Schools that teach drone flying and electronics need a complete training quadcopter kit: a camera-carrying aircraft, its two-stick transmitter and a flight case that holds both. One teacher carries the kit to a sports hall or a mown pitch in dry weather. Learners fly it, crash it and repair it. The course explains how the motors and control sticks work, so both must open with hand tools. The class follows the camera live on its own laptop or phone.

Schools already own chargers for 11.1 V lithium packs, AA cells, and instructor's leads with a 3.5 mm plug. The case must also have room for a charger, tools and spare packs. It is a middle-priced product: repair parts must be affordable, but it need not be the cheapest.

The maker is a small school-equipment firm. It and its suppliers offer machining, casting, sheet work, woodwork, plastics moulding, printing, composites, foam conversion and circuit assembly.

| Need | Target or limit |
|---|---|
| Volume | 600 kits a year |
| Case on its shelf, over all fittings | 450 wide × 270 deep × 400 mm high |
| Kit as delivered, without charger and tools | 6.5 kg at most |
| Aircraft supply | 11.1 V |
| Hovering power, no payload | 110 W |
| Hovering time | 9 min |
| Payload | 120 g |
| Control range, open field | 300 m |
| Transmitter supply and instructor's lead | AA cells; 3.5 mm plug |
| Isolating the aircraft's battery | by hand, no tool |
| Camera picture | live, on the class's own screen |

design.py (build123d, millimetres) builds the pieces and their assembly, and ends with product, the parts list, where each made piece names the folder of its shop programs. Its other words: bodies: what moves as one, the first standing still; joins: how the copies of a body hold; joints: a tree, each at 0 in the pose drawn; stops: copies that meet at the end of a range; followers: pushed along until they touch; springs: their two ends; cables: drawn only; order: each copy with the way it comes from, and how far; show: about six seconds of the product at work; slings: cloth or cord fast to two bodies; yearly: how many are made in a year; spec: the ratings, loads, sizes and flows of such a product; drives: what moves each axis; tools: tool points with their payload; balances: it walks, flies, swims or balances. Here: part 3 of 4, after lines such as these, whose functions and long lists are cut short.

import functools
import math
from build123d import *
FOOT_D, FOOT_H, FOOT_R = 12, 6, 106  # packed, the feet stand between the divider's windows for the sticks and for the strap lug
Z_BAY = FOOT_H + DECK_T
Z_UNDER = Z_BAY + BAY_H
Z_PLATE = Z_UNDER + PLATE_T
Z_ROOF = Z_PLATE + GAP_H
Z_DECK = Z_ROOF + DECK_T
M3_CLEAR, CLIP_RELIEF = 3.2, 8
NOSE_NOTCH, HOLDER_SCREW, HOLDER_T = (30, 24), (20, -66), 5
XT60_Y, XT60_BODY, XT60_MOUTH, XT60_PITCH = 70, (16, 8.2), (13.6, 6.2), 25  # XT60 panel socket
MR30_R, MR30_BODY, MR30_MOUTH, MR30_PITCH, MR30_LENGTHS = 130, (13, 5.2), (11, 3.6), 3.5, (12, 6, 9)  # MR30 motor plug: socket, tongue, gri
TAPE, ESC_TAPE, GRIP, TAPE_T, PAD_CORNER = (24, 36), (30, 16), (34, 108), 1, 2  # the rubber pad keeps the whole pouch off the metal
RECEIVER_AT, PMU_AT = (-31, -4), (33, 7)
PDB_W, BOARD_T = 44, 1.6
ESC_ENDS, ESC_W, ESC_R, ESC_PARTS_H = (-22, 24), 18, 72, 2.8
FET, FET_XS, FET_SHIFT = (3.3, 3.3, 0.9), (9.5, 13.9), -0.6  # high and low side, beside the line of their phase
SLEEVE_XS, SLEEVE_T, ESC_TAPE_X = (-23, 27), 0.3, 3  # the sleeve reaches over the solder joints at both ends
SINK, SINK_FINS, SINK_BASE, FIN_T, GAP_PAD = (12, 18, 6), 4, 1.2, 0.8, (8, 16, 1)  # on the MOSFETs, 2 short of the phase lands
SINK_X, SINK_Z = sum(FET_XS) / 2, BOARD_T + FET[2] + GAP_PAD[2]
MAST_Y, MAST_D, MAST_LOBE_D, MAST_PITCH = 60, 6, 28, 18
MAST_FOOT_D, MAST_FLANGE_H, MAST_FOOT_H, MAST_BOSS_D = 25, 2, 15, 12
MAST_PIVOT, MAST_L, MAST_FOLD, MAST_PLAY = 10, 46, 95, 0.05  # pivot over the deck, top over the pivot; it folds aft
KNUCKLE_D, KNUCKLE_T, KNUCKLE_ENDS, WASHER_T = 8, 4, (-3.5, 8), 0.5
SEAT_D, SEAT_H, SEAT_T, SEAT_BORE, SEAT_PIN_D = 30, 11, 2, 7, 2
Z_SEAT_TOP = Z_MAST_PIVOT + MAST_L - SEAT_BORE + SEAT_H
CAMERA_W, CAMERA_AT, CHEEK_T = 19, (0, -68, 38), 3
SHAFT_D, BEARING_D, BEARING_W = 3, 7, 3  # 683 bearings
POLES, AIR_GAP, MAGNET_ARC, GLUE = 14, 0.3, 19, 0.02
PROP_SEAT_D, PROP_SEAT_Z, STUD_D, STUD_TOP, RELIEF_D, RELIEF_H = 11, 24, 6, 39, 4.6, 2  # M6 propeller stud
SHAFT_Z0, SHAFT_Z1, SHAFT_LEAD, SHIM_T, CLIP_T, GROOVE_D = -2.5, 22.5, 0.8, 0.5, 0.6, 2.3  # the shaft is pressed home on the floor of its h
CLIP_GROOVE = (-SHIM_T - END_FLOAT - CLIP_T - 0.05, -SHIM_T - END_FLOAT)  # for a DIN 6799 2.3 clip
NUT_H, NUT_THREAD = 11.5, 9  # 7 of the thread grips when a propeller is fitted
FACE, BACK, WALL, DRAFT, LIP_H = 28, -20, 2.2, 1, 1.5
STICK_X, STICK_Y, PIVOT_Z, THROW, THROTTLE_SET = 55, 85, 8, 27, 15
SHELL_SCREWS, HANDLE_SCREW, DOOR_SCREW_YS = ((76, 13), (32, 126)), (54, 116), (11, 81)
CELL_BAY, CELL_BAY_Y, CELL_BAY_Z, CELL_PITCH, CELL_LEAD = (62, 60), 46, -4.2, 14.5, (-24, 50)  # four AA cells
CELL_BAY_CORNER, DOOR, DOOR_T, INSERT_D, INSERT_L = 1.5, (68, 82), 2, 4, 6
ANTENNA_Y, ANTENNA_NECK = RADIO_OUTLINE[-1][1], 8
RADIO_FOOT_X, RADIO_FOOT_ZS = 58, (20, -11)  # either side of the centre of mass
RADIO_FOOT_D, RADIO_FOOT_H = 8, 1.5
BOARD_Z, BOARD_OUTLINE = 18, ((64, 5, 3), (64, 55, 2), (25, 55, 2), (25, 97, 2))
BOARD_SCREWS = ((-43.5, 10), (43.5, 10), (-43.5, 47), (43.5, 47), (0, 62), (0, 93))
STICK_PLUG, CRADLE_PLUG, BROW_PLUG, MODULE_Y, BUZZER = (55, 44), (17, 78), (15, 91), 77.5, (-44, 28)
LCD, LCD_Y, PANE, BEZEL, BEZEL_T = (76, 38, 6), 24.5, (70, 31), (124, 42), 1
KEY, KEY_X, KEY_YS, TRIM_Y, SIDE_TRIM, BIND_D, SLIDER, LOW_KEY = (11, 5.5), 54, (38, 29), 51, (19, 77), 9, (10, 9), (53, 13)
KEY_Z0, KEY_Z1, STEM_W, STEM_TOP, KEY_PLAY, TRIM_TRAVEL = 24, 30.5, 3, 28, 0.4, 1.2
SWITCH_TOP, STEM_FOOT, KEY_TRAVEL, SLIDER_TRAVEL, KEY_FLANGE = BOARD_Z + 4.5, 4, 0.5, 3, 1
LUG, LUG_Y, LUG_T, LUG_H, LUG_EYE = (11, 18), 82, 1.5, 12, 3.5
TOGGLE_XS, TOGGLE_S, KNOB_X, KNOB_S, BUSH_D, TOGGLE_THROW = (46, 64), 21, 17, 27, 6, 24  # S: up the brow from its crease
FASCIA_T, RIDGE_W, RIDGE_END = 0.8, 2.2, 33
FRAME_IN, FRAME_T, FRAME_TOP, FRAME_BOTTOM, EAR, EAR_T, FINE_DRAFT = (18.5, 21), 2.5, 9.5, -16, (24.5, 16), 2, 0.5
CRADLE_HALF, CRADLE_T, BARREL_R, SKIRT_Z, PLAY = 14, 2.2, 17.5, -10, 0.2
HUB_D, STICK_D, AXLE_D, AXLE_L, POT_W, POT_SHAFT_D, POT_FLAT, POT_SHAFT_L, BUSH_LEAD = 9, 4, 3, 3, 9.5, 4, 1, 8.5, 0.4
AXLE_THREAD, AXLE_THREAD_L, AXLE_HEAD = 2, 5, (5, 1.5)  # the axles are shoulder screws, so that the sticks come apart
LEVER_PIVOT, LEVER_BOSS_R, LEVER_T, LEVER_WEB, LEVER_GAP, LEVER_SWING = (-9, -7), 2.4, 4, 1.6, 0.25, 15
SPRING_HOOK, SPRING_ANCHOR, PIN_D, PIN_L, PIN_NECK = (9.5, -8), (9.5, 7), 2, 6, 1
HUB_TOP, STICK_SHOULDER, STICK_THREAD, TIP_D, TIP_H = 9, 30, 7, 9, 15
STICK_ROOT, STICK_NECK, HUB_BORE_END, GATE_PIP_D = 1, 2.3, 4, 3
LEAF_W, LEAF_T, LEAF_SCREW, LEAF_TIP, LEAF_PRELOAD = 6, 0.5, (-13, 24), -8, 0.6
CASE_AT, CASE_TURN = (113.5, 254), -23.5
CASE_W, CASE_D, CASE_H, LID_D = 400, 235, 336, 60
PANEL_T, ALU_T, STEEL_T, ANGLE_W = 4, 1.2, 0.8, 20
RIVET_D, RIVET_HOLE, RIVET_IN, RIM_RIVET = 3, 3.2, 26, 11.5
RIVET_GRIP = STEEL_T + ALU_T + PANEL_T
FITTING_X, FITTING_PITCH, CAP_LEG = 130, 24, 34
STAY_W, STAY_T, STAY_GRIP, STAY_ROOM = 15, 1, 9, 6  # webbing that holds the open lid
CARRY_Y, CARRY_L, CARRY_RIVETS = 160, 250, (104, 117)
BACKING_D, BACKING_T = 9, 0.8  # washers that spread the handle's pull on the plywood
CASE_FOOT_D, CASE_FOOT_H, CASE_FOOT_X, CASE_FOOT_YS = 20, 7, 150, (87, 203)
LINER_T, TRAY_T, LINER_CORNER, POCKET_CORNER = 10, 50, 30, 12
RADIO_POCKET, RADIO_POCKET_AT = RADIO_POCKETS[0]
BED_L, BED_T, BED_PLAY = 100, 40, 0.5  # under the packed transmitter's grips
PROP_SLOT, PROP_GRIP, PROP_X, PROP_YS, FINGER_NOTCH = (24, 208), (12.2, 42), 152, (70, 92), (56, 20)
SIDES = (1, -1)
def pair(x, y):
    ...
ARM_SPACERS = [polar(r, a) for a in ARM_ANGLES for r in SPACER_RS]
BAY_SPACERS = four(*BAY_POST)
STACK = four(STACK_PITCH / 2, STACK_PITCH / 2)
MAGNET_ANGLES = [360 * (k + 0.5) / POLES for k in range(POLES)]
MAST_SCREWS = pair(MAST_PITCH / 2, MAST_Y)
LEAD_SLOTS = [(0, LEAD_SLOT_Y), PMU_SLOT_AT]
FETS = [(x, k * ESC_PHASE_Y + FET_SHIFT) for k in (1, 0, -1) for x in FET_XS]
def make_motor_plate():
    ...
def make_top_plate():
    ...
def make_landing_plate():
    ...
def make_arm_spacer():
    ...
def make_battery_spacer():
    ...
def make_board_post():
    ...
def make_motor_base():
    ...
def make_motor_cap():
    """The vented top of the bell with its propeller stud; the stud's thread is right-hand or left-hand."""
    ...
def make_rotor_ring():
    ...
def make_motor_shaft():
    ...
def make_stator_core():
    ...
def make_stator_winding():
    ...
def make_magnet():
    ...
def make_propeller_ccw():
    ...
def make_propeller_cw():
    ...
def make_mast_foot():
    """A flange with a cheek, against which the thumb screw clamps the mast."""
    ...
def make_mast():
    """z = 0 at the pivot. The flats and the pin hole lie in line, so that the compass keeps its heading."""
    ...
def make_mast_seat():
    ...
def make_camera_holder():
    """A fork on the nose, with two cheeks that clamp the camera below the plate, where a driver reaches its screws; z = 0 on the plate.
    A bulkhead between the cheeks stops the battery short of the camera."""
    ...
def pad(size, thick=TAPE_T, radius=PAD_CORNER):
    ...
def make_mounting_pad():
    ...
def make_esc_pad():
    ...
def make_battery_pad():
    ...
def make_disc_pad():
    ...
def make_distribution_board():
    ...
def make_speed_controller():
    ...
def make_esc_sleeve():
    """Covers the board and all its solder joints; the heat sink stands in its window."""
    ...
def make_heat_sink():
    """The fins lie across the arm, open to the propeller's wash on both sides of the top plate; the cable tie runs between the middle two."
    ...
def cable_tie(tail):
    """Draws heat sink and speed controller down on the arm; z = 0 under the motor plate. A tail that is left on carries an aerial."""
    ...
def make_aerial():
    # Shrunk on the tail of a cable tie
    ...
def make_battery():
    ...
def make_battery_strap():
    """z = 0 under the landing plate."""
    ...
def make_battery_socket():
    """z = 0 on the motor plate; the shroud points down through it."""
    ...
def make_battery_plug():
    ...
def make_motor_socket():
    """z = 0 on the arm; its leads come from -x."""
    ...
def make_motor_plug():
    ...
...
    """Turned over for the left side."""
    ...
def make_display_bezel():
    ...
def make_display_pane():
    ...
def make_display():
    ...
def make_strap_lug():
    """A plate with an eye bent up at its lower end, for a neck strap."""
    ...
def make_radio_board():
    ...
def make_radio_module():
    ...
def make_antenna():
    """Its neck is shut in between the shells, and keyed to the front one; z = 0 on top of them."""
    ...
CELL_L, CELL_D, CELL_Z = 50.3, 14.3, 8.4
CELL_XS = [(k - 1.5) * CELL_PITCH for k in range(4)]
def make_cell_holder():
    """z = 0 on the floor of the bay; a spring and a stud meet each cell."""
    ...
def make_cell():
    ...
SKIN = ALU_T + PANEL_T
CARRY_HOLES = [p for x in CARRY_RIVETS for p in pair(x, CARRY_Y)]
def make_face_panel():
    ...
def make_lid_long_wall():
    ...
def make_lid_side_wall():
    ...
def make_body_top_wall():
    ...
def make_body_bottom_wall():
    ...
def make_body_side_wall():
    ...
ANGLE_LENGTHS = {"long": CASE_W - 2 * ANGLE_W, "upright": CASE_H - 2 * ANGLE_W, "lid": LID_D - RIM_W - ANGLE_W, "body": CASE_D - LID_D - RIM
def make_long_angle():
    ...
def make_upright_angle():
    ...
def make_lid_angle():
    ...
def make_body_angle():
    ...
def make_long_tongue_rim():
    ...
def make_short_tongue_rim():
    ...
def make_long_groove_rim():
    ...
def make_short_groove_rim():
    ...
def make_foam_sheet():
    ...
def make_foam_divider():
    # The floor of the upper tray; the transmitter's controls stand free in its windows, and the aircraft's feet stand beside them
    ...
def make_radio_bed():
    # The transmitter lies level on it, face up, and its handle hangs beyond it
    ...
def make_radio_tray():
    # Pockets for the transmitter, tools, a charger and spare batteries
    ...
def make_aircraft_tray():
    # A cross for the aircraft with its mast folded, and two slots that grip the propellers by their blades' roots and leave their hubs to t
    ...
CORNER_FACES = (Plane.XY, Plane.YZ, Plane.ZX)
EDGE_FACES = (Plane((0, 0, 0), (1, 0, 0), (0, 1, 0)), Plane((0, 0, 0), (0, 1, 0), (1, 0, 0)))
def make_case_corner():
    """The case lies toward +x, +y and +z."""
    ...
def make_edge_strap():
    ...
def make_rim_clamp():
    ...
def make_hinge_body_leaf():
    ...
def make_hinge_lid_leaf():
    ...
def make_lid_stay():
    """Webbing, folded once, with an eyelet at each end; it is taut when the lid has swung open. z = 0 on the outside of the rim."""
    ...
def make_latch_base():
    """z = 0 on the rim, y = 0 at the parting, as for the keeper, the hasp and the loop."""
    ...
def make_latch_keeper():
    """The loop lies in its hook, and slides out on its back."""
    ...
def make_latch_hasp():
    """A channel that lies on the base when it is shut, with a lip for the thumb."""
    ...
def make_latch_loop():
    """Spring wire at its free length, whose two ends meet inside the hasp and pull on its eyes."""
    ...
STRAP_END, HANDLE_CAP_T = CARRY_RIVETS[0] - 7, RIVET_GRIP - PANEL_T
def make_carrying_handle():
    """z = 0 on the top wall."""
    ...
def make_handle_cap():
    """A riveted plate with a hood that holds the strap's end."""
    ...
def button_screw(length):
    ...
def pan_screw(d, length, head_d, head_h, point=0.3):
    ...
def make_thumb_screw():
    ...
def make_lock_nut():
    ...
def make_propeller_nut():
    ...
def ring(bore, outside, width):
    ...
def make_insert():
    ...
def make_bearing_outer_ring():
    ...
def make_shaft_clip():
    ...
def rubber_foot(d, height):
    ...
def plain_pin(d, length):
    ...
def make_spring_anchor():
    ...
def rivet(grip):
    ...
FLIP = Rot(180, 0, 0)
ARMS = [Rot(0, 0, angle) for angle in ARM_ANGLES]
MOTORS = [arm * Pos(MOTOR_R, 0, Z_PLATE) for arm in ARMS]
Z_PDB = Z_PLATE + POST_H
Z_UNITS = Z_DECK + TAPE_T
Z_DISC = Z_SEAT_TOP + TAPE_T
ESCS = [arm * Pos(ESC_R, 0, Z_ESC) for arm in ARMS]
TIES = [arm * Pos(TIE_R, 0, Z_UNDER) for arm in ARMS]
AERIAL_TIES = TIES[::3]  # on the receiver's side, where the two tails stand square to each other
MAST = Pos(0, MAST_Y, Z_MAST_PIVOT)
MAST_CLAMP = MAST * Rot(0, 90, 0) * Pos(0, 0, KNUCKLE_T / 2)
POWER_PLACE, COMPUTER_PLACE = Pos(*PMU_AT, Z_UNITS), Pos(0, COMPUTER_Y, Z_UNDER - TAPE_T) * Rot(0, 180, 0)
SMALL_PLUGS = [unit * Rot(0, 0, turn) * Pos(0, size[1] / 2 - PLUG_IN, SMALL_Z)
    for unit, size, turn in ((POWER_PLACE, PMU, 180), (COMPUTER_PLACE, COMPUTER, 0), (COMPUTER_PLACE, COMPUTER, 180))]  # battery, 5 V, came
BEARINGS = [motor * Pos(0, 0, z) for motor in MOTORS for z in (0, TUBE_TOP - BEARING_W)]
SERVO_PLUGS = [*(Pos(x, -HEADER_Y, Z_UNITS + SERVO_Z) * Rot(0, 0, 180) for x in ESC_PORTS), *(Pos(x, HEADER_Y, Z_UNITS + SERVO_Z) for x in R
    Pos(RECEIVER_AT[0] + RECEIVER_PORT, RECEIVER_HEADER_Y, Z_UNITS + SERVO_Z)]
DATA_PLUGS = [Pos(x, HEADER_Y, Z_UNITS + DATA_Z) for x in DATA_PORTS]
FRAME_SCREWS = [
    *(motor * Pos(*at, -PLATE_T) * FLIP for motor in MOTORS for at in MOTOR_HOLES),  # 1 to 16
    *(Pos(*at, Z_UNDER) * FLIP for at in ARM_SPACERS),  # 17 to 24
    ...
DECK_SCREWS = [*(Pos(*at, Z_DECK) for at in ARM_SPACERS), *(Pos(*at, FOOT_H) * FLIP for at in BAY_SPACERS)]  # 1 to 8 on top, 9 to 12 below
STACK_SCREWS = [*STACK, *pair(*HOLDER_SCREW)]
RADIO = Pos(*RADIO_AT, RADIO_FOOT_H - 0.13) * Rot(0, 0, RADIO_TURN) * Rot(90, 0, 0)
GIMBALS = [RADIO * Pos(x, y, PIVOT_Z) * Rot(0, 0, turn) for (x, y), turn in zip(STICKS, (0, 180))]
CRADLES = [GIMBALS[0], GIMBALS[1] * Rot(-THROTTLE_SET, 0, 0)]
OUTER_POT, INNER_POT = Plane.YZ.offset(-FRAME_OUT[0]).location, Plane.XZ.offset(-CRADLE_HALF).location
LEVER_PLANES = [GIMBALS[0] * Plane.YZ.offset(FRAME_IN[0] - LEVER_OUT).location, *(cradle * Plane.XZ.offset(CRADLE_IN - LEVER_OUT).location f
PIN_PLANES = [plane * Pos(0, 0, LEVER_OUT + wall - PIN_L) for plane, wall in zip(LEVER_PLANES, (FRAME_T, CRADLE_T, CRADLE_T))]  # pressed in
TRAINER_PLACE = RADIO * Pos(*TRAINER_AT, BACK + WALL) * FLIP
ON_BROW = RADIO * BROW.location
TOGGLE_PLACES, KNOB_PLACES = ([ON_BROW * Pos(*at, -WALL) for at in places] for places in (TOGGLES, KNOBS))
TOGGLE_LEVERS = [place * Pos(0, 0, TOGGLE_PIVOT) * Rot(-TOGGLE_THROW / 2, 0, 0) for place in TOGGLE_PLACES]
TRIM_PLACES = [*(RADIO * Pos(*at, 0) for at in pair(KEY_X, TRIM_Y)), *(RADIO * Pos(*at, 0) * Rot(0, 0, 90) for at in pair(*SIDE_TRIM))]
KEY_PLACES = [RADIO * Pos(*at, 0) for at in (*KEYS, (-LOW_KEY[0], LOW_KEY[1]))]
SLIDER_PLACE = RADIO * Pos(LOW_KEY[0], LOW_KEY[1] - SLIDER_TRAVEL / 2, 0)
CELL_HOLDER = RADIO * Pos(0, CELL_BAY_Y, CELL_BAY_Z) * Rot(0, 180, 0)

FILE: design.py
SMALL_SCREWS = [
    *(RADIO * Pos(*at, PIVOT_Z - EAR_T) * FLIP for at in GIMBAL_SCREWS),  # 1 to 8
    *(RADIO * Pos(*at, BOARD_Z - BOARD_T) * FLIP for at in BOARD_SCREWS),  # 9 to 14
    GIMBALS[1] * Pos(*LEAF_SCREW, FRAME_BOTTOM - LEAF_T) * FLIP,  # 15
]
BIG_SCREWS = [*(RADIO * Pos(*at, -WALL) * FLIP for at in CASE_SCREWS), *(RADIO * Pos(*at, BACK + WALL) for at in pair(*HANDLE_SCREW))]

CASE = Pos(*CASE_AT, CASE_FOOT_H - ALU_T) * Rot(0, 0, CASE_TURN)
WALLS = [((0, CASE_H), (0, 0, -1)), ((0, 0), (0, 0, 1)), ((CASE_W / 2, CASE_H / 2), (-1, 0, 0)), ((-CASE_W / 2, CASE_H / 2), (1, 0, 0))]  # top, bottom, right, left: middle (x, z), way in
ENDS = [(0, 1), (CASE_D, -1)]  # the lid's face and the back: y, way in
CASE_EDGES = [(sx, sz) for sz in SIDES for sx in SIDES]


def along_edge(origin, a, b):
    return CASE * Plane(origin, a, Vector(a).cross(Vector(b))).location


def depth_edges(y):
    return [along_edge((sx * CASE_W / 2, y, (1 + sz) * CASE_H / 2), (-sx, 0, 0), (0, 0, -sz)) for sx, sz in CASE_EDGES]


def facing_lid(y):
    return CASE * Plane((0, y, CASE_H / 2), (1, 0, 0), (0, -1, 0)).location


def rim_places(way):
    return [along_edge((x, LID_D, z), inward, (0, way, 0)) for (x, z), inward in WALLS]


def rivet_at(place, face, at):
    return place * face.location * Pos(*at, -STEEL_T) * FLIP


FACE_EDGES = [[along_edge((x, y, z), inward, (0, way, 0)) for (x, z), inward in WALLS] for y, way in ENDS]
CORNERS = [[CASE * Plane((sx * CASE_W / 2, y, (1 + sz) * CASE_H / 2), (-sx, 0, 0) if sx * sz * way > 0 else (0, way, 0), (0, 0, -sz)).location
    for sx, sz in CASE_EDGES] for y, way in ENDS]
CLAMPS = [depth_edges(LID_D - way * RIM_RIVET) for _, way in ENDS]
LONG_WALLS = [CASE * Pos(0, 0, z) for z in (CASE_H - SKIN, ALU_T)]
SIDE_WALLS = [CASE * Plane((x, 0, CASE_H / 2), (0, 0, -1), (1, 0, 0)).location for x in (CASE_W / 2 - SKIN, ALU_T - CASE_W / 2)]
LATCHES = [CASE * Pos(side * FITTING_X, LID_D, CASE_H) for side in SIDES]
HINGES = [CASE * Pos(side * FITTING_X, LID_D, 0) * Rot(0, 180, 0) for side in SIDES]
CARRY = CASE * Pos(0, CARRY_Y, CASE_H - ALU_T)
SHELL_RIVETS = [[*(rivet_at(place, face, (RIVET_IN, RIVET_IN)) for place in CORNERS[k] for face in CORNER_FACES),
    *(rivet_at(place, face, (RIVET_IN, 0)) for place in (*FACE_EDGES[k], *CLAMPS[k]) for face in EDGE_FACES)] for k in (0, 1)]
RIVETS = [
    *SHELL_RIVETS[0], *SHELL_RIVETS[1],  # 1 to 28 in the lid, 29 to 56 in the body
    *(place * Pos(*at, STEEL_T) for _, way in ENDS for place in (*LATCHES, *HINGES) for at in pair(FITTING_PITCH / 2, -way * RIM_RIVET)),  # 57 to 64 in the lid, 65 to 72 in the body
]
STAYS = [CASE * Plane((side * CASE_W / 2, LID_D, CASE_H / 2), (0, -side, 0), (-side, 0, 0)).location for side in SIDES]
STAY_RIVETS = [stay * Pos(way * side * RIM_RIVET, 0, 0) * FLIP for _, way in ENDS for stay, side in zip(STAYS, SIDES)]  # 1 and 2 in the lid, 3 and 4 in the body
LINER_Y = CASE_D - SKIN
DIVIDER_Y = LINER_Y - LINER_T - 2 * TRAY_T
BED_PLACE = facing_lid(LINER_Y - LINER_T) * Pos(*RADIO_POCKET_AT) * Pos((RADIO_POCKET[0] - BED_L) / 2 - BED_PLAY, 0)
PROPS = [facing_lid(y) * Pos(side * PROP_X, 0, 0) * Rot(0, 0, 90) for side in SIDES for y in PROP_YS]


def copies(piece, places):
    return [place * piece for place in places]


if __name__ == "__main__":
    motor_cap, propeller_nut, lock_nut = make_motor_cap(), make_propeller_nut(), make_lock_nut()
    stick_pot, stick_pot_shaft, switch_stem = make_stick_pot(), make_stick_pot_shaft(), make_switch_stem()
    toggle_switch, toggle_lever = make_toggle_switch(), make_toggle_lever()
    assembly = Compound(children=[
        Pos(0, 0, Z_UNDER) * make_motor_plate(),  # Motor plate-1
        Pos(0, 0, Z_ROOF) * make_top_plate(),  # Top plate-1
        *copies(make_grommet(), [Pos(*at, Z_ROOF) for at in LEAD_SLOTS]),  # Grommet
        Pos(0, 0, FOOT_H) * make_landing_plate(),  # Landing plate-1
        *copies(rubber_foot(FOOT_D, FOOT_H), [arm * Pos(FOOT_R, 0, FOOT_H) for arm in ARMS]),  # Landing foot
        *copies(make_arm_spacer(), [Pos(*at, Z_PLATE) for at in (*ARM_SPACERS, *MAST_SCREWS)]),  # Arm spacer
        *copies(make_battery_spacer(), [Pos(*at, Z_BAY) for at in BAY_SPACERS]),  # Battery spacer
        *copies(button_screw(8), FRAME_SCREWS),  # Frame screw with thread lock
        *copies(button_screw(6), DECK_SCREWS),  # Deck screw with thread lock
        *copies(make_motor_base(), MOTORS),  # Motor base
        *copies(make_stator_core(), MOTORS),  # Stator core
        *copies(make_stator_winding(), MOTORS),  # Stator winding
        *copies(make_bearing_outer_ring(), BEARINGS),  # Bearing outer ring
        *copies(ring(SHAFT_D, 4.3, BEARING_W), BEARINGS),  # Bearing inner ring
        *copies(make_motor_shaft(), MOTORS),  # Motor shaft
        *copies(motor_cap, MOTORS[::2]),  # Motor cap right-hand
        *copies(motor_cap, MOTORS[1::2]),  # Motor cap left-hand
        *copies(make_rotor_ring(), MOTORS),  # Rotor ring
        *copies(make_magnet(), [motor * Rot(0, 0, angle - MAGNET_ARC / 2) for motor in MOTORS for angle in MAGNET_ANGLES]),  # Rotor magnet
        *copies(ring(SHAFT_D + 0.1, 5, SHIM_T), [motor * Pos(0, 0, -SHIM_T) for motor in MOTORS]),  # Thrust washer
        *copies(make_shaft_clip(), [motor * Pos(0, 0, CLIP_GROOVE[1] - CLIP_T) for motor in MOTORS]),  # Shaft clip
        *copies(propeller_nut, [motor * Pos(0, 0, STUD_TOP - NUT_THREAD) for motor in MOTORS[::2]]),  # Cap nut right-hand
        *copies(propeller_nut, [motor * Pos(0, 0, STUD_TOP - NUT_THREAD) for motor in MOTORS[1::2]]),  # Cap nut left-hand
        *copies(make_board_post(), [Pos(*at, Z_PLATE) for at in STACK]),  # Board post
        Pos(0, 0, Z_PDB) * make_distribution_board(),  # Distribution board-1
        *copies(button_screw(14), [Pos(*at, Z_UNDER) * FLIP for at in STACK_SCREWS]),  # Stack screw
        *copies(lock_nut, [*(Pos(*at, Z_PDB + BOARD_T) for at in STACK), *(Pos(*at, Z_PLATE + HOLDER_T) for at in pair(*HOLDER_SCREW))]),  # Lock nut
        *copies(make_esc_pad(), [arm * Pos(ESC_R + ESC_TAPE_X, 0, Z_PLATE) for arm in ARMS]),  # Speed controller pad
        *copies(make_speed_controller(), ESCS),  # Speed controller
        *copies(pad(FET[:2], FET[2], 0), [esc * Pos(*at, BOARD_T) for esc in ESCS for at in FETS]),  # Power MOSFET
        *copies(make_esc_sleeve(), ESCS),  # Shrink sleeve
        *copies(pad(GAP_PAD[:2], GAP_PAD[2], 0), [esc * Pos(SINK_X, FET_SHIFT, BOARD_T + FET[2]) for esc in ESCS]),  # Thermal pad
        *copies(make_heat_sink(), [esc * Pos(SINK_X, 0, SINK_Z) for esc in ESCS]),  # Heat sink
        *copies(cable_tie(False), TIES[1:3]),  # Cable tie
        *copies(cable_tie(True), AERIAL_TIES),  # Aerial tie
        *copies(make_aerial(), AERIAL_TIES),  # Receiver aerial
        *copies(make_motor_socket(), [arm * Pos(MR30_R, 0, Z_PLATE) for arm in ARMS]),  # Motor socket
        *copies(make_motor_plug(), [arm * Pos(MR30_R, 0, Z_PLATE) for arm in ARMS]),  # Motor plug
        Pos(0, XT60_Y, Z_PLATE) * make_battery_socket(),  # Battery socket-1
        Pos(0, XT60_Y, Z_PLATE) * make_battery_plug(),  # Battery plug-1
        Pos(0, 0, Z_BAY) * make_battery_pad(),  # Battery pad-1
        Pos(0, 0, Z_BAY + TAPE_T) * make_battery(),  # Battery-1
        Pos(0, 0, FOOT_H) * make_battery_strap(),  # Battery strap-1
        Pos(0, 0, Z_PLATE) * make_camera_holder(),  # Camera holder-1
        Pos(*CAMERA_AT) * make_camera(),  # Vision camera-1
        *copies(pan_screw(2, 6, 4, 1.6), [Pos(*CAMERA_AT) * Rot(0, 90 * side, 0) * Pos(0, 0, CAMERA_W / 2 + CHEEK_T) for side in SIDES]),  # Camera screw with nylon patch

        *copies(make_mounting_pad(), [*(Pos(*at, Z_DECK) for at in ((0, 0), RECEIVER_AT, PMU_AT)), COMPUTER_PLACE * Rot(0, 0, 90) * Pos(0, 0, -TAPE_T)]),  # Mounting pad
        COMPUTER_PLACE * make_computer_case(),  # Vision computer case-1
        COMPUTER_PLACE * make_computer_board(),  # Vision computer board-1
        Pos(0, 0, Z_UNITS) * make_autopilot_case(),  # Autopilot case-1
        Pos(0, 0, Z_UNITS) * make_autopilot_lid(),  # Autopilot lid-1
        Pos(0, 0, Z_UNITS) * make_autopilot_board(),  # Autopilot board-1
        Pos(*RECEIVER_AT, Z_UNITS) * make_receiver_case(),  # Receiver case-1
        Pos(*RECEIVER_AT, Z_UNITS) * make_receiver_board(),  # Receiver board-1
        POWER_PLACE * make_power_unit_case(),  # Power unit case-1
        POWER_PLACE * make_power_unit_board(),  # Power unit board-1
        POWER_PLACE * make_power_unit_lamp(),  # Power unit lamp-1
        *copies(plug_of(SMALL_PLUG, SMALL_PINS), SMALL_PLUGS),  # Small plug
        *copies(plug_of(SERVO_PLUG, SERVO_PINS), SERVO_PLUGS),  # Servo plug
        *copies(plug_of(DATA_PLUG, DATA_PINS), DATA_PLUGS),  # Data plug
        Pos(0, MAST_Y, Z_DECK) * make_mast_foot(),  # Mast foot-1
        *copies(button_screw(8), [Pos(*at, Z_DECK + MAST_FLANGE_H) for at in MAST_SCREWS]),  # Mast screw with thread lock
        MAST * make_mast(),  # Mast-1
        MAST_CLAMP * ring(M3_CLEAR, 7, WASHER_T),  # Mast washer-1
        MAST_CLAMP * Pos(0, 0, WASHER_T) * make_thumb_screw(),  # Mast thumb screw-1
        Pos(0, MAST_Y, Z_SEAT_TOP - SEAT_H) * make_mast_seat(),  # Mast seat-1
        MAST * Pos(-MAST_BOSS_D / 2, 0, MAST_L - SEAT_BORE / 2) * Rot(0, 90, 0) * plain_pin(SEAT_PIN_D, MAST_BOSS_D),  # Seat pin-1
        Pos(0, MAST_Y, Z_SEAT_TOP) * make_disc_pad(),  # Disc pad-1
        Pos(0, MAST_Y, Z_DISC) * make_gps_case(),  # GPS case-1
        Pos(0, MAST_Y, Z_DISC) * make_gps_board(),  # GPS board-1

        RADIO * make_front_shell(),  # Front shell-1
        RADIO * make_back_shell(),  # Back shell-1
        RADIO * make_handle(),  # Transmitter handle-1
        RADIO * Pos(0, CELL_BAY_Y, BACK) * make_cell_door(),  # Cell door-1
        *copies(make_insert(), [RADIO * Pos(0, y, BACK) * FLIP for y in DOOR_SCREW_YS]),  # Door insert
        *copies(button_screw(8), [RADIO * Pos(0, y, BACK - DOOR_T) * FLIP for y in DOOR_SCREW_YS]),  # Door screw
        CELL_HOLDER * make_cell_holder(),  # Cell holder-1
        *copies(make_cell(), [CELL_HOLDER * Pos(x, 0, CELL_Z) * Rot(90 * (-1) ** k, 0, 0) * Pos(0, 0, -CELL_L / 2) for k, x in enumerate(CELL_XS)]),  # Cell
        *copies(rubber_foot(RADIO_FOOT_D, RADIO_FOOT_H), [RADIO * Rot(-90 - side * DRAFT, 0, 0) * Pos(*at, 0) for side, z in zip(SIDES, RADIO_FOOT_ZS) for at in pair(RADIO_FOOT_X, -z)]),  # Transmitter foot
        RADIO * Pos(0, ANTENNA_Y, 0) * Rot(-90, 0, 0) * make_antenna(),  # Antenna-1
        *copies(make_gimbal_frame(), GIMBALS),  # Gimbal frame
        *copies(make_cradle(), CRADLES),  # Gimbal cradle
        *copies(make_stick_hub(), CRADLES),  # Stick hub
        *copies(make_stick(), CRADLES),  # Stick
        *copies(make_stick_tip(), [cradle * Pos(0, 0, STICK_SHOULDER) for cradle in CRADLES]),  # Stick tip
        *copies(stick_pot, [*(gimbal * OUTER_POT for gimbal in GIMBALS), *(cradle * INNER_POT for cradle in CRADLES)]),  # Stick potentiometer
        *copies(stick_pot_shaft, [cradle * pot for pot in (OUTER_POT, INNER_POT) for cradle in CRADLES]),  # Stick potentiometer shaft
        *copies(make_gimbal_axle(), [cradle * axle for axle in (Plane.YZ.offset(FRAME_IN[0] - PLAY).location, Plane.XZ.offset(CRADLE_IN - PLAY).location) for cradle in CRADLES]),  # Gimbal axle
        *copies(make_centring_lever(), LEVER_PLANES),  # Centring lever
        *copies(plain_pin(PIN_D, PIN_L), [plane * Pos(*LEVER_PIVOT, 0) for plane in PIN_PLANES]),  # Lever pin
        *copies(make_spring_anchor(), [plane * Pos(*SPRING_ANCHOR, 0) for plane in PIN_PLANES]),  # Spring anchor
        *copies(make_centring_spring(), [plane * Pos(*SPRING_HOOK, 0) * Rot(-90, 0, 0) for plane in LEVER_PLANES]),  # Centring spring
        GIMBALS[1] * make_friction_leaf(),  # Friction leaf-1
        RADIO * Pos(0, 0, BOARD_Z) * Rot(0, 180, 0) * make_radio_board(),  # Transmitter board-1
        RADIO * Pos(0, MODULE_Y, BOARD_Z - BOARD_T) * Rot(0, 180, 0) * make_radio_module(),  # Radio module-1
        RADIO * Pos(0, LCD_Y, BOARD_Z) * make_display(),  # Display-1
        RADIO * Pos(0, LCD_Y, FACE) * make_display_pane(),  # Display window-1
        RADIO * Pos(0, 0, FACE) * make_display_bezel(),  # Display bezel-1
        *copies(switch_of(6, 6, press=KEY_TRAVEL), KEY_PLACES),  # Key switch
        *copies(switch_stem, KEY_PLACES),  # Key switch stem
        *copies(switch_of(5, 10, 2 * TRIM_TRAVEL), TRIM_PLACES),  # Trim switch
        *copies(switch_stem, TRIM_PLACES),  # Trim switch stem
        RADIO * Pos(*LOW_KEY, 0) * Rot(0, 0, 90) * switch_of(6, 12, SLIDER_TRAVEL),  # Power switch-1
        SLIDER_PLACE * switch_stem,  # Power switch stem-1
        *copies(make_key_cap(), [*KEY_PLACES[:4], *TRIM_PLACES]),  # Key cap
        KEY_PLACES[4] * make_bind_key(),  # Bind key-1
        SLIDER_PLACE * make_power_slider(),  # Power slider-1
        ON_BROW * make_knob_fascia(),  # Knob fascia-1
        *copies(make_switch_fascia(), [ON_BROW, ON_BROW * Pos(0, 0, FASCIA_T) * Rot(0, 180, 0)]),  # Switch fascia
        TOGGLE_PLACES[0] * toggle_switch,  # Mode switch-1
        TOGGLE_LEVERS[0] * toggle_lever,  # Mode lever-1
        *copies(toggle_switch, TOGGLE_PLACES[1:]),  # Toggle switch
        *copies(toggle_lever, TOGGLE_LEVERS[1:]),  # Toggle lever
        TRAINER_PLACE * make_trainer_socket(),  # Trainer socket-1
        *copies(make_knob_pot(), KNOB_PLACES),  # Knob potentiometer
        *copies(make_knob_pot_shaft(), KNOB_PLACES),  # Knob potentiometer shaft
        *copies(make_knob(), [place * Pos(0, 0, KNOB_Z) for place in KNOB_PLACES]),  # Knob
        *copies(make_panel_nut(), [*(place * Pos(0, 0, WALL + FASCIA_T) for place in (*TOGGLE_PLACES, *KNOB_PLACES)), TRAINER_PLACE * Pos(0, 0, WALL)]),  # Panel nut
        RADIO * Pos(0, LUG_Y, FACE) * make_strap_lug(),  # Strap lug-1
        RADIO * Pos(0, LUG_Y, FACE + LUG_T) * button_screw(8),  # Lug screw-1
        RADIO * Pos(0, LUG_Y, FACE - WALL) * FLIP * lock_nut,  # Lug nut-1
        *copies(pan_screw(2.2, 6.5, 4.2, 1.8, 1.7), SMALL_SCREWS),  # Small tapping screw
        *copies(pan_screw(2.9, 9.5, 5.5, 2.4, 2.3), BIG_SCREWS),  # Shell screw

        *copies(make_face_panel(), [facing_lid(SKIN), facing_lid(CASE_D - ALU_T)]),  # Face panel
        *copies(make_lid_long_wall(), LONG_WALLS),  # Lid long wall
        *copies(make_lid_side_wall(), SIDE_WALLS),  # Lid side wall
        LONG_WALLS[0] * make_body_top_wall(),  # Body top wall-1
        LONG_WALLS[1] * make_body_bottom_wall(),  # Body bottom wall-1
        *copies(make_body_side_wall(), SIDE_WALLS),  # Body side wall
        *copies(make_long_angle(), [place for edges in FACE_EDGES for place in edges[:2]]),  # Long angle
        *copies(make_upright_angle(), [place for edges in FACE_EDGES for place in edges[2:]]),  # Upright angle
        *copies(make_lid_angle(), depth_edges(ANGLE_W + ANGLE_LENGTHS["lid"] / 2)),  # Lid angle
        *copies(make_body_angle(), depth_edges(CASE_D - ANGLE_W - ANGLE_LENGTHS["body"] / 2)),  # Body angle
        *copies(make_long_tongue_rim(), rim_places(-1)[:2]),  # Long tongue rim
        *copies(make_short_tongue_rim(), rim_places(-1)[2:]),  # Short tongue rim
        *copies(make_long_groove_rim(), rim_places(1)[:2]),  # Long groove rim
        *copies(make_short_groove_rim(), rim_places(1)[2:]),  # Short groove rim
        *copies(make_case_corner(), [*CORNERS[0], *CORNERS[1]]),  # Case corner
        *copies(make_edge_strap(), [*FACE_EDGES[0], *FACE_EDGES[1]]),  # Edge strap
        *copies(make_rim_clamp(), [*CLAMPS[0], *CLAMPS[1]]),  # Rim clamp
        *copies(make_hinge_body_leaf(), HINGES),  # Hinge body leaf
        *copies(make_hinge_lid_leaf(), [place * Rot(0, 0, 180) for place in HINGES]),  # Hinge lid leaf
        *copies(make_latch_base(), LATCHES),  # Latch base
        *copies(make_latch_hasp(), LATCHES),  # Latch hasp
        *copies(make_latch_loop(), LATCHES),  # Latch loop
        *copies(make_latch_keeper(), LATCHES),  # Latch keeper
        CARRY * make_carrying_handle(),  # Carrying handle-1
        *copies(make_handle_cap(), [CARRY, CARRY * Rot(0, 0, 180)]),  # Handle cap
        *copies(rivet(RIVET_GRIP + BACKING_T), [CARRY * Pos(x, 0, HANDLE_CAP_T) for x, _ in CARRY_HOLES]),  # Handle rivet
        *copies(ring(RIVET_HOLE, BACKING_D, BACKING_T), [CARRY * Pos(x, 0, -PANEL_T - BACKING_T) for x, _ in CARRY_HOLES]),  # Backing washer
        *copies(rivet(RIVET_GRIP), RIVETS),  # Rivet
        *copies(make_lid_stay(), STAYS),  # Lid stay
        *copies(rivet(STAY_GRIP), STAY_RIVETS),  # Stay rivet
        *copies(rubber_foot(CASE_FOOT_D, CASE_FOOT_H), [CASE * Pos(*at, ALU_T) for y in CASE_FOOT_YS for at in pair(CASE_FOOT_X, y)]),  # Case foot
        *copies(make_foam_sheet(), [facing_lid(y) for y in (LINER_Y, SKIN + LINER_T)]),  # Foam sheet
        *copies(make_radio_tray(), [facing_lid(LINER_Y - LINER_T - k * TRAY_T) for k in (0, 1)]),  # Transmitter tray
        BED_PLACE * make_radio_bed(),  # Transmitter bed-1
        facing_lid(DIVIDER_Y) * make_foam_divider(),  # Foam divider-1
        facing_lid(DIVIDER_Y - LINER_T) * make_aircraft_tray(),  # Aircraft tray-1
        *copies(make_propeller_ccw(), PROPS[:2]),  # Propeller anticlockwise
        *copies(make_propeller_cw(), PROPS[2:]),  # Propeller clockwise
    ])


# ================================================================ the product
def of(piece, *numbers):
    """Names of copies; a pair stands for a run of numbers."""
    return [f"{piece}-{k}" for n in numbers or (1,) for k in (range(n[0], n[1] + 1) if isinstance(n, tuple) else (n,))]


def point(place, x=0, y=0, z=0):
    return [round(c, 3) for c in (place * Pos(x, y, z)).position]


def way(place, x, y, z):
    return [round(c, 5) for c in ((place * Pos(x, y, z)).position - place.position).normalized()]


def made(folder, material, finish, **more):
    return {"folder": folder, "material": material, "finish": finish, **more}


def bought(name, finish=None, grams=None, material=None, **more):
    return {key: value for key, value in {"bought": name, "finish": finish, "grams": grams, "material": material, **more}.items() if value}


def thread(d, pitch, start, end, male=False):
    return {"male": male, "d": d, "pitch": pitch, "from": list(start), "to": list(end)}


def joined(firsts, seconds, how):
    """Joins two lists of copies pair by pair; a single copy is joined to all of the other list."""
    count = max(len(firsts), len(seconds))
    return [[firsts[k * len(firsts) // count], seconds[k * len(seconds) // count], how] for k in range(count)]


WORLD = Location()
ALUMINIUM, PROFILE = "aluminium 6061-T6", "aluminium 6063-T6"
PLATE_ALLOY = "aluminium 7075-T6"
GRAPHITE, RED, BLUE, BLACK, SILVER, FOAM = "#2b2c2f anodised", "#a81f24 anodised", "#173d7c paint", "#17181a plastic", "#d9dadc plastic", "#2d2d30 rubber"
ANODISED = "#1c1c1f anodised"
STATOR = "wound stator 2210, 12 slots, 920 rpm/V, 11.1 V 12 A, for a sensorless brushless outrunner motor"
AUTOPILOT_UNIT = "NAZA-M Lite flight controller with gyroscope, accelerometer and barometer, 5 V 1.5 W"
RECEIVER_UNIT, GPS_UNIT = "FS-iA6B 2.4 GHz receiver, 5 V", "GPS and compass module, 5 V"
POWER_UNIT = "NAZA-M Lite power unit with status lamp and micro-USB socket, 7.2 to 26 V in, 5 V 3 A out"
COMPUTER_UNIT = "vision computer with camera port, Wi-Fi link and memory card, 5 V 1.5 W"
MODE_TOGGLE = "miniature three-position toggle switch, on-off-on, M6x0.75 bush"
STICK_POT, KNOB_POT, TOGGLE = "9 mm gimbal potentiometer 5k with D shaft, 1.5 mN m drag", "9 mm panel potentiometer 5k with knurled shaft", "miniature toggle switch, M6x0.75 bush"
KEY_SWITCH, TRIM_SWITCH, POWER_SWITCH = "tact switch 6 x 6, square stem", "two-way momentary slide switch, sprung to centre", "slide switch 6 V 0.5 A with detent"
HINGE, LATCH, CARRY_UNIT = "case butt hinge 40 x 32", "over-centre draw latch 80 x 34", "case strap handle 250 mm with end caps"
BUSH_THREAD = [thread(BUSH_D, 0.75, (0, 0, 0), (0, 0, BUSH_L), True)]
STUD_THREAD = [thread(STUD_D, 1, (0, 0, PROP_SEAT_Z + RELIEF_H), (0, 0, STUD_TOP), True)]  # left-hand on rotors 2 and 4, as are their nuts

AIRFRAME_PIECES = {
    "Motor plate": made("motor_plate", PLATE_ALLOY, GRAPHITE),
    "Top plate": made("top_plate", PLATE_ALLOY, GRAPHITE),
    "Grommet": bought("oblong grommet 18 x 7 for 1.5 mm sheet", "black rubber", 0.3, "rubber"),
    "Landing plate": made("landing_plate", PLATE_ALLOY, GRAPHITE),
    "Landing foot": bought(f"FOOT {FOOT_D}x{FOOT_H}"),
    "Arm spacer": made("arm_spacer", ALUMINIUM, ANODISED),
    "Battery spacer": made("battery_spacer", ALUMINIUM, ANODISED),
    "Frame screw with thread lock": bought("ISO7380 M3x8", "blackened steel"),
    "Deck screw with thread lock": bought("ISO7380 M3x6", "blackened steel"),
    "Motor base": made("motor_base", ALUMINIUM, RED),
    "Stator core": bought(STATOR, "#4d5a4f paint", 13, "electrical steel M270-35A"),
    "Stator winding": bought(STATOR, "copper", 7, "copper"),
    "Bearing outer ring": bought("BEARING 683"),
    "Board post": made("board_post", "acetal (POM)", BLACK),
    "Distribution board": made("distribution_board", "FR4", "black plastic"),
    "Stack screw": bought("ISO7380 M3x14", "blackened steel"),
    "Lock nut": bought("ISO10511 M3"),
    "Speed controller pad": made("speed_controller_pad", "foam", FOAM),
    "Speed controller": made("speed_controller", "FR4", "black plastic"),
    "Power MOSFET": bought("CSD17581Q3A MOSFET, 30 V, 3.3 x 3.3", BLACK, 0.03),
    "Shrink sleeve": bought("adhesive-lined shrink sleeve, 25 flat x 50, with a punched window", BLACK, 0.8, "PVC", flexible=True),
    "Thermal pad": bought("thermal gap pad 8 x 16 x 1, 3 W/m K, adhesive on both faces", "#55585e rubber", 0.2, "silicone"),
    "Heat sink": bought("aluminium heat sink 12 x 18 x 6", ANODISED, 1.4, PROFILE),
    "Cable tie": bought("cable tie 2.5 x 100", BLACK, 0.3, "PA6", flexible=True),
    "Aerial tie": bought("cable tie 2.5 x 120", BLACK, 0.4, "PA6", flexible=True),
    "Receiver aerial": bought("2.4 GHz aerial at the end of the receiver's coaxial lead, in shrink sleeve", "#6d7075 plastic", 0.3),
    "Motor socket": bought("MR30 three-pole socket, keyed, 15 A", BLACK, 1.3, "PA6"),
    "Motor plug": bought("MR30 three-pole plug, keyed, 15 A", BLACK, 1.1, "PA6"),
    "Battery socket": bought("XT60 panel socket 60 A", "#d9b310 plastic", 5, "PA6",
        threads=[thread(3, 0.5, (x, 0, 0), (x, 0, 5)) for x, _ in pair(XT60_PITCH / 2, 0)]),
    "Battery plug": bought("XT60 plug 60 A on the battery's lead", "#d9b310 plastic", 3.5, "PA6"),
    "Battery pad": made("battery_pad", "rubber", "black rubber"),
    "Battery": bought("lithium polymer battery 3S 11.1 V 2.2 Ah 30C", "#1b2029 plastic", 180),
    "Battery strap": bought("hook-and-loop battery strap 20 x 200", "black fabric", 2.5, "fabric", flexible=True),
    "Camera holder": made("camera_holder", "PA12", BLACK),
    # The camera is tilted by hand, from 30 degrees up to straight down, and clamped by its two screws; it is no joint here
    "Vision camera": bought("19 mm machine vision camera module, 5 V 0.7 W", BLACK, 12,
        threads=[thread(2, 0.4, (side * CAMERA_W / 2, 0, 0), (side * (CAMERA_W / 2 - 4.5), 0, 0)) for side in SIDES]),
    "Camera screw with nylon patch": bought("ISO7045 M2x6", "blackened steel"),
    "Mounting pad": made("mounting_pad", "foam", FOAM),
    "Vision computer case": bought(COMPUTER_UNIT, BLACK, 3, "ABS"),
    "Vision computer board": bought(COMPUTER_UNIT, "#1d5a35 plastic", 5),
    "Autopilot case": bought(AUTOPILOT_UNIT, "#e4e2df plastic", 6, "ABS"),
    "Autopilot lid": bought(AUTOPILOT_UNIT, "#e0403c plastic", 1.5, "ABS"),
    "Autopilot board": bought(AUTOPILOT_UNIT, "#3a1f1f plastic", 17.5),
    "Receiver case": bought(RECEIVER_UNIT, "#29302d plastic", 6, "ABS"),
    "Receiver board": bought(RECEIVER_UNIT, "#1d5a35 plastic", 6),
    "Power unit case": bought(POWER_UNIT, BLACK, 5, "ABS"),
    "Power unit board": bought(POWER_UNIT, "#1d5a35 plastic", 5),
    "Power unit lamp": bought(POWER_UNIT, "#b9babf plastic", 0.07, "PC"),
    "Small plug": bought("four-pole plug 1.5 mm, keyed, 1 A a pole", "#e4e2df plastic", 0.2),
    "Servo plug": bought("three-pole servo plug 2.54 mm, keyed", BLACK, 0.4),
    "Data plug": bought("four-pole data plug 2.54 mm, keyed", "#9a9aa2 plastic", 1),
    "Mast foot": made("mast_foot", ALUMINIUM, ANODISED),
    "Mast screw with thread lock": bought("ISO7380 M3x8", "blackened steel"),
    "Mast washer": bought("ISO7089 M3", "blackened steel"),
}
MAST_PIECES = {
    "Mast": made("mast", ALUMINIUM, ANODISED),
    "Mast seat": made("mast_seat", ALUMINIUM, ANODISED),
    "Seat pin": bought(f"spring pin ISO 8752 {SEAT_PIN_D} x {MAST_BOSS_D}", "stainless steel", 0.2, "stainless steel 304"),
    "Disc pad": made("disc_pad", "foam", FOAM),
    "GPS case": bought(GPS_UNIT, "#ece6d8 plastic", 6, "ABS"),
    "GPS board": bought(GPS_UNIT, "#1d5a35 plastic", 15),
}
CLAMP_PIECES = {
    "Mast thumb screw": bought("knurled thumb screw DIN 464 M3x10", "blackened steel", 3.7, "stainless steel 303", threads=[thread(3, 0.5, (0, 0, -10), (0, 0, 0), True)]),
}
ROTOR_PIECES = {
    "Bearing inner ring": bought("BEARING 683"),
    "Motor shaft": made("motor_shaft", "stainless steel 420", "stainless steel"),
    "Motor cap right-hand": made("motor_cap_right", ALUMINIUM, RED, threads=STUD_THREAD),
    "Motor cap left-hand": made("motor_cap_left", ALUMINIUM, RED, threads=STUD_THREAD),
    "Rotor ring": made("rotor_ring", "mild steel S235", "blackened steel"),
    "Rotor magnet": bought("neodymium arc magnet N42SH 10 x 4.2 x 1.5", "nickel", 0.47, "steel"),
    "Thrust washer": bought("brass shim washer 3 x 5 x 0.5", "brass", 0.05, "brass C260"),
    "Shaft clip": bought(f"DIN6799 {GROOVE_D}"),
    # The nuts are parked on the studs. With a propeller under it each tightens itself as its rotor turns.
    "Cap nut right-hand": bought("aluminium cap nut M6", "aluminium", 1.6, ALUMINIUM, threads=[thread(STUD_D, 1, (0, 0, 0), (0, 0, NUT_THREAD))]),
    "Cap nut left-hand": bought("aluminium cap nut M6 left-hand", ANODISED, 1.6, ALUMINIUM, threads=[thread(STUD_D, 1, (0, 0, 0), (0, 0, NUT_THREAD))]),
}
RADIO_PIECES = {
    "Front shell": made("front_shell", "ABS", "#222327 plastic"),
    "Back shell": made("back_shell", "ABS", "#222327 plastic"),
    "Transmitter handle": made("transmitter_handle", "ABS", "#222327 plastic"),
    "Cell door": made("cell_door", "ABS", "#222327 plastic"),
    "Door insert": bought(f"INSERT M3x{INSERT_L}"),
    "Door screw": bought("ISO7380 M3x8", "blackened steel"),
    "Cell holder": bought("holder for 4 AA cells in series, 6 V, with leads", BLACK, 16, "ABS"),
    "Cell": bought("CELL AA"),
    "Transmitter foot": bought(f"FOOT {RADIO_FOOT_D}x{RADIO_FOOT_H}"),
    "Antenna": bought("2.4 GHz stub antenna with coaxial lead", BLACK, 4),
    "Gimbal frame": made("gimbal_frame", "ABS", BLACK),
    "Gimbal cradle": made("gimbal_cradle", "acetal (POM)", "#34353a plastic",
        threads=[thread(AXLE_THREAD, 0.4, (FRAME_IN[0] - PLAY, 0, 0), (CRADLE_IN, 0, 0))]),
    "Stick hub": made("stick_hub", "acetal (POM)", BLACK,
        threads=[thread(AXLE_THREAD, 0.4, (0, PLAY - CRADLE_IN, 0), (0, -HUB_BORE_END, 0))]),
    "Stick": made("stick", "stainless steel 303", "stainless steel",
        threads=[thread(3, 0.5, (0, 0, STICK_SHOULDER + 1), (0, 0, STICK_SHOULDER + STICK_THREAD), True)]),
    "Stick tip": made("stick_tip", ALUMINIUM, "#b8284a anodised", threads=[thread(3, 0.5, (0, 0, 0), (0, 0, STICK_THREAD + 1))]),
    "Stick potentiometer": bought(STICK_POT, "#2f6b46 plastic", 1.2),
    "Stick potentiometer shaft": bought(STICK_POT, "brass", 0.8),
    "Gimbal axle": bought(f"slotted shoulder screw, shoulder {AXLE_D} x {AXLE_L}, thread M{AXLE_THREAD}x{AXLE_THREAD_L}", "steel", 0.5, "steel",
        threads=[thread(AXLE_THREAD, 0.4, (0, 0, -AXLE_THREAD_L), (0, 0, 0), True)]),
    "Centring lever": made("centring_lever", "PA6-GF30", BLACK),
    "Lever pin": bought(f"grooved pin ISO 8741 {PIN_D} x {PIN_L}, plain over its leading half", "steel", 0.15, "steel"),
    "Spring anchor": bought(f"grooved pin with neck DIN 1469 {PIN_D} x {PIN_L}", "steel", 0.13, "steel"),
    "Centring spring": made("centring_spring", "stainless steel 304", "stainless steel"),
    "Friction leaf": made("friction_leaf", "stainless spring steel 301", "stainless steel", flexible=True),
    "Transmitter board": made("transmitter_board", "FR4", "green plastic"),
    "Radio module": bought("A7105 2.4 GHz radio module, 3.3 V 0.3 W", "tin", 1.5),
    "Display": bought("128 x 64 LCD module, 3.3 V", "#4b6238 plastic", 24),
    "Display window": made("display_window", "acrylic", "clear"),
    "Display bezel": made("display_bezel", "acrylic", "#33456f plastic"),
    "Key switch": bought(KEY_SWITCH, BLACK, 0.3),
    "Key switch stem": bought(KEY_SWITCH, BLACK, 0.1),
    "Trim switch": bought(TRIM_SWITCH, BLACK, 0.4),
    "Trim switch stem": bought(TRIM_SWITCH, BLACK, 0.1),
    "Power switch": bought(POWER_SWITCH, BLACK, 0.6),
    "Power switch stem": bought(POWER_SWITCH, BLACK, 0.1),
    "Key cap": made("key_cap", "ABS", SILVER),
    "Bind key": made("bind_key", "ABS", BLACK),
    "Power slider": made("power_slider", "ABS", SILVER),
    "Knob fascia": made("knob_fascia", "aluminium 5052-H32", "aluminium"),
    "Switch fascia": made("switch_fascia", "aluminium 5052-H32", "aluminium"),
    "Mode switch": bought(MODE_TOGGLE, "nickel", 3, threads=BUSH_THREAD),  # chooses the autopilot's three flight modes
    "Mode lever": bought(MODE_TOGGLE, "chrome", 0.9),
    "Trainer socket": bought("3.5 mm three-pole panel jack, M6x0.75 bush", "nickel", 2, threads=BUSH_THREAD),
    "Toggle switch": bought(TOGGLE, "nickel", 3, threads=BUSH_THREAD),
    "Toggle lever": bought(TOGGLE, "chrome", 0.9),
    "Knob potentiometer": bought(KNOB_POT, "#2f6b46 plastic", 2, threads=BUSH_THREAD),
    "Knob potentiometer shaft": bought(KNOB_POT, "aluminium", 0.5),
    "Knob": made("knob", ALUMINIUM, "aluminium"),
    "Panel nut": bought("panel nut M6x0.75", "nickel", 0.4, "brass C360", threads=[thread(BUSH_D, 0.75, (0, 0, 0), (0, 0, 1.8))]),
    "Strap lug": made("strap_lug", "stainless steel 304", "stainless steel"),
    "Lug screw": bought("ISO7380 M3x8"),
    "Lug nut": bought("ISO10511 M3"),
    "Small tapping screw": bought("TAPPING 2.2x6.5"),
    "Shell screw": bought("TAPPING 2.9x9.5"),
}
CASE_PIECES = {
    **{name: made(name.lower().replace(" ", "_"), "plywood", BLUE)
        for name in ("Face panel", "Lid long wall", "Lid side wall", "Body top wall", "Body bottom wall", "Body side wall")},
    **{name: made(name.lower().replace(" ", "_"), PROFILE, "aluminium")
        for name in ("Long angle", "Upright angle", "Lid angle", "Body angle", "Long tongue rim", "Short tongue rim", "Long groove rim", "Short groove rim")},
    "Case corner": bought("three-way case corner 34 mm", "zinc steel", 22, "steel DC01"),
    "Edge strap": bought("case edge strap 16 x 34", "zinc steel", 7, "steel DC01"),
    "Rim clamp": bought("case rim clamp 19 x 36", "zinc steel", 8, "steel DC01"),
    "Hinge body leaf": bought(HINGE, "zinc steel", 8, "steel DC01"),
    "Hinge lid leaf": bought(HINGE, "zinc steel", 5, "steel DC01"),
    "Latch base": bought(LATCH, "chrome", 16, "steel DC01"),
    "Latch hasp": bought(LATCH, "chrome", 10, "steel DC01"),
    "Latch loop": bought(LATCH, "chrome", 4, "spring steel", flexible=True),
    "Latch keeper": bought("keeper of the draw latch", "chrome", 16, "steel DC01"),
    "Carrying handle": bought(CARRY_UNIT, "#a9abb0 plastic", 35, "PVC"),
    "Handle cap": bought(CARRY_UNIT, "chrome", 14, "steel DC01"),
    "Handle rivet": bought(f"RIVET {RIVET_D}x{RIVET_GRIP + BACKING_T:g}"),
    "Backing washer": bought(f"large washer ISO 7093, {RIVET_HOLE} x {BACKING_D} x {BACKING_T}", "zinc steel", 0.35, "steel DC01"),
    "Rivet": bought(f"RIVET {RIVET_D}x{RIVET_GRIP:g}"),
    "Lid stay": bought("webbing lid stay 15 x 275 with eyelets", "black fabric", 4, "fabric", flexible=True),
    "Stay rivet": bought(f"RIVET {RIVET_D}x{STAY_GRIP}"),
    "Case foot": bought(f"FOOT {CASE_FOOT_D}x{CASE_FOOT_H}"),
    "Foam sheet": made("foam_sheet", "foam", FOAM),
    "Transmitter tray": made("transmitter_tray", "foam", FOAM),
    "Aircraft tray": made("aircraft_tray", "foam", FOAM),
    "Foam divider": made("foam_divider", "foam", FOAM),
    "Transmitter bed": made("transmitter_bed", "foam", FOAM),
    "Propeller anticlockwise": made("propeller_ccw", "PA6-GF30", "#8d9096 plastic"),
    "Propeller clockwise": made("propeller_cw", "PA6-GF30", "#8d9096 plastic"),
}

# ---------------------------------------------------------------- bodies
FOUR, SCREW, CAMERA_SCREW = (1, 4), "Frame screw with thread lock", "Camera screw with nylon patch"
MAST_SCREW, DECK_SCREW = "Mast screw with thread lock", "Deck screw with thread lock"
CAPS, CAP_NUTS = ([f"{piece} {('right', 'left')[k % 2]}-hand-{k // 2 + 1}" for k in range(4)] for piece in ("Motor cap", "Cap nut"))

MAGNETS = [of("Rotor magnet", (POLES * k + 1, POLES * (k + 1))) for k in range(4)]
AIRFRAME_COUNTS = {"Grommet": 2, "Landing foot": 4, "Arm spacer": 10, "Battery spacer": 4, SCREW: len(FRAME_SCREWS), "Motor base": 4, "Stator core": 4,
    "Stator winding": 4, "Bearing outer ring": 8, "Board post": 4, "Stack screw": 6, "Lock nut": 6, "Speed controller pad": 4, "Speed controller": 4,
    "Power MOSFET": 4 * len(FETS), "Shrink sleeve": 4, "Thermal pad": 4, "Heat sink": 4, "Cable tie": 2, "Aerial tie": 2, "Receiver aerial": 2, "Motor socket": 4,
    "Motor plug": 4, CAMERA_SCREW: 2, "Mounting pad": 4, "Servo plug": len(SERVO_PLUGS), "Data plug": 2, "Small plug": len(SMALL_PLUGS), MAST_SCREW: 2,
    DECK_SCREW: len(DECK_SCREWS)}
RADIO_COUNTS = {"Door insert": 2, "Door screw": 2, "Cell": 4, "Transmitter foot": 4, "Gimbal frame": 2, "Stick potentiometer": 2, "Key switch": 5, "Trim switch": 4, "Switch fascia": 2,
    "Toggle switch": 3, "Knob potentiometer": 2, "Panel nut": 7,
                "Small tapping screw": len(SMALL_SCREWS), "Shell screw": len(BIG_SCREWS),
                **dict.fromkeys(("Gimbal cradle", "Stick hub", "Stick", "Stick tip", "Stick potentiometer shaft", "Gimbal axle", "Centring lever", "Mode lever", "Toggle lever",
                    "Knob potentiometer shaft", "Knob"), 0),
                **dict.fromkeys(("Key switch stem", "Trim switch stem", "Power switch stem", "Key cap", "Bind key", "Power slider"), 0)}
OUTER_AXES, INNER_AXES, LEVER_AXES = ("pitch", "throttle"), ("roll", "yaw"), ("pitch", "roll", "yaw")
LEVER_CARRIERS = ("transmitter", "pitch cradle", "throttle cradle")
BUTTONS = [*(f"key {k}" for k in range(1, 5)), "bind key", *(f"{axis} trim" for axis in ("roll", "yaw", "pitch", "throttle")), "power"]
SWITCHES = [*of("Key switch", (1, 5)), *of("Trim switch", FOUR), "Power switch-1"]
STEMS = [name.replace("-", " stem-") for name in SWITCHES]
BUTTON_CAPS = [*of("Key cap", FOUR), "Bind key-1", *of("Key cap", (5, 8)), "Power slider-1"]
LID_WALLS, BODY_WALLS = [*of("Lid long wall", 1, 2), *of("Lid side wall", 1, 2)], ["Body top wall-1", "Body bottom wall-1", *of("Body side wall", 1, 2)]
LID_RIMS, BODY_RIMS = ([*of(f"Long {kind} rim", 1, 2), *of(f"Short {kind} rim", 1, 2)] for kind in ("tongue", "groove"))
LID_ANGLES, BODY_ANGLES = ([*of("Long angle", k, k + 1), *of("Upright angle", k, k + 1)] for k in (1, 3))
TOGGLE_UNITS = [["Mode switch-1", "Mode lever-1"], *([f"Toggle switch-{k}", f"Toggle lever-{k}"] for k in (1, 2, 3))]
MOSFETS = [of("Power MOSFET", (len(FETS) * k + 1, len(FETS) * (k + 1))) for k in range(4)]
ARM_TIES = ["Aerial tie-1", *of("Cable tie", 1, 2), "Aerial tie-2"]
PROPELLERS = [*of("Propeller anticlockwise", 1, 2), *of("Propeller clockwise", 1, 2)]

bodies = {
    "case": [],
    "airframe": [name for piece in AIRFRAME_PIECES for name in of(piece, (1, AIRFRAME_COUNTS.get(piece, 1)))],
    "mast": [f"{piece}-1" for piece in MAST_PIECES],
    "mast clamp": ["Mast thumb screw-1"],
    **{f"rotor {k}": [CAPS[k - 1], CAP_NUTS[k - 1], *MAGNETS[k - 1], *of("Bearing inner ring", 2 * k - 1, 2 * k),
        *(f"{piece}-{k}" for piece in ("Motor shaft", "Rotor ring", "Thrust washer", "Shaft clip"))] for k in (1, 2, 3, 4)},
    "transmitter": [name for piece in RADIO_PIECES for name in of(piece, (1, RADIO_COUNTS.get(piece, 1)))],
    **{f"{axis} cradle": [f"Gimbal cradle-{k}", f"Stick potentiometer shaft-{k}", f"Gimbal axle-{k}", f"Stick potentiometer-{k + 2}", f"Centring spring-{k + 1}",
        f"Lever pin-{k + 1}", f"Spring anchor-{k + 1}"] for k, axis in enumerate(OUTER_AXES, 1)},
    **{f"{axis} stick": [f"Stick hub-{k}", f"Stick-{k}", f"Stick tip-{k}", f"Stick potentiometer shaft-{k + 2}", f"Gimbal axle-{k + 2}"]
        for k, axis in enumerate(INNER_AXES, 1)},
    **{f"{axis} lever": [f"Centring lever-{k}"] for k, axis in enumerate(LEVER_AXES, 1)},
    **{f"toggle {k}": [lever] for k, (_, lever) in enumerate(TOGGLE_UNITS, 1)},
    **{f"knob {k}": [f"Knob-{k}", f"Knob potentiometer shaft-{k}"] for k in (1, 2)},
    **{button: [stem, cap] for button, stem, cap in zip(BUTTONS, STEMS, BUTTON_CAPS)},
    "lid": ["Face panel-1", *LID_WALLS, *LID_RIMS, *LID_ANGLES, *of("Lid angle", FOUR), *of("Case corner", FOUR), *of("Edge strap", FOUR), *of("Rim clamp", FOUR),
        *of("Hinge lid leaf", 1, 2), *of("Latch keeper", 1, 2),
            *of("Rivet", (1, 28), (57, 64)), *of("Stay rivet", 1, 2), "Foam sheet-2"],
    **{f"hasp {k}": [f"Latch hasp-{k}"] for k in (1, 2)},
    **{f"loop {k}": [f"Latch loop-{k}"] for k in (1, 2)},
}

joins = [
    *joined(["Landing plate-1"], [*of("Landing foot", FOUR), "Battery pad-1"], "glue"),
    *joined(of("Motor base", FOUR), of("Stator core", FOUR), "glue"),
    *joined(of("Motor base", FOUR), of("Bearing outer ring", (1, 8)), "press"),
    *joined(of("Motor shaft", FOUR), of("Bearing inner ring", (1, 8)), "press"),  # a push fit, so that the bell can be drawn off
    *joined(CAPS, of("Motor shaft", FOUR), "press"),  # with retaining compound, like the ring
    *joined(CAPS, of("Rotor ring", FOUR), "press"),
    *joined(of("Rotor ring", FOUR), of("Rotor magnet", (1, 4 * POLES)), "glue"),
    *joined(of("Motor shaft", FOUR), of("Shaft clip", FOUR), "snap"),
    *joined(["Motor plate-1"], of("Speed controller pad", FOUR), "glue"),
    *joined(of("Shrink sleeve", FOUR), of("Speed controller pad", FOUR), "glue"),
    *joined(of("Shrink sleeve", FOUR), of("Speed controller", FOUR), "glue"),
    *joined(of("Speed controller", FOUR), sum(MOSFETS, []), "solder"),
    *joined(of("Thermal pad", FOUR), sum(MOSFETS, []), "glue"),
    *joined(of("Heat sink", FOUR), of("Thermal pad", FOUR), "glue"),
    *joined(ARM_TIES, ["Motor plate-1"], "tie"),  # drawn tight and held by its ratchet
    *joined(ARM_TIES, of("Heat sink", FOUR), "tie"),
    *joined(of("Aerial tie", 1, 2), of("Receiver aerial", 1, 2), "glue"),
    *joined(["Battery strap-1"], ["Battery-1", "Landing plate-1"], "tie"),  # closed by hook and loop
    *joined(["Motor plate-1"], of("Motor socket", FOUR), "glue"),
    *joined(of("Motor socket", FOUR), of("Motor plug", FOUR), "press"),  # plugged: its sprung contacts hold it
    ["Battery plug-1", "Battery socket-1", "press"],  # plugged, and pulled by hand after each flight
    *joined(["Top plate-1"], of("Mounting pad", (1, 3)), "glue"),
    ["Motor plate-1", "Mounting pad-4", "glue"],
    *joined(of("Mounting pad", FOUR), ["Autopilot case-1", "Receiver case-1", "Power unit case-1", "Vision computer case-1"], "glue"),
    *joined(["Autopilot board-1"], [*of("Servo plug", (1, 6)), *of("Data plug", 1, 2)], "press"),  # plugged on the header's pins
    *joined(["Receiver board-1", "Power unit board-1", *["Vision computer board-1"] * 2], ["Servo plug-7", *of("Small plug", (1, 3))], "press"),  # plugged likewise
    *joined(["Seat pin-1"], ["Mast-1", "Mast seat-1"], "press"),
    *joined(["Disc pad-1"], ["Mast seat-1", "GPS case-1"], "glue"),

    *joined(["Front shell-1", "Back shell-1"], of("Transmitter foot", FOUR), "glue"),
    ["Back shell-1", "Cell holder-1", "glue"],
    *joined(["Back shell-1"], of("Door insert", 1, 2), "press"),  # knurled, and melted in with a hot tip
    *joined(["Front shell-1"], ["Display window-1", "Display bezel-1"], "glue"),
    *joined([*of("Gimbal frame", 1, 2), *of("Gimbal cradle", 1, 2)], of("Stick potentiometer", FOUR), "snap"),
    *joined([*of("Gimbal cradle", 1, 2), *of("Stick hub", 1, 2)], of("Stick potentiometer shaft", FOUR), "press"),
    *(join for pin in ("Lever pin", "Spring anchor") for join in joined(["Gimbal frame-1", *of("Gimbal cradle", 1, 2)], of(pin, (1, 3)), "press")),
    *joined(of("Stick hub", 1, 2), of("Stick", 1, 2), "press"),
    *joined(["Transmitter board-1"], ["Radio module-1", "Display-1", *SWITCHES], "solder"),
    *joined(STEMS, BUTTON_CAPS, "press"),
    *joined(of("Knob potentiometer shaft", 1, 2), of("Knob", 1, 2), "press"),

    *joined(of("Face panel", 1, 2), [*LID_WALLS, *BODY_WALLS], "glue"),
    *joined([*LID_WALLS, *BODY_WALLS], [*LID_ANGLES, *BODY_ANGLES], "glue"),
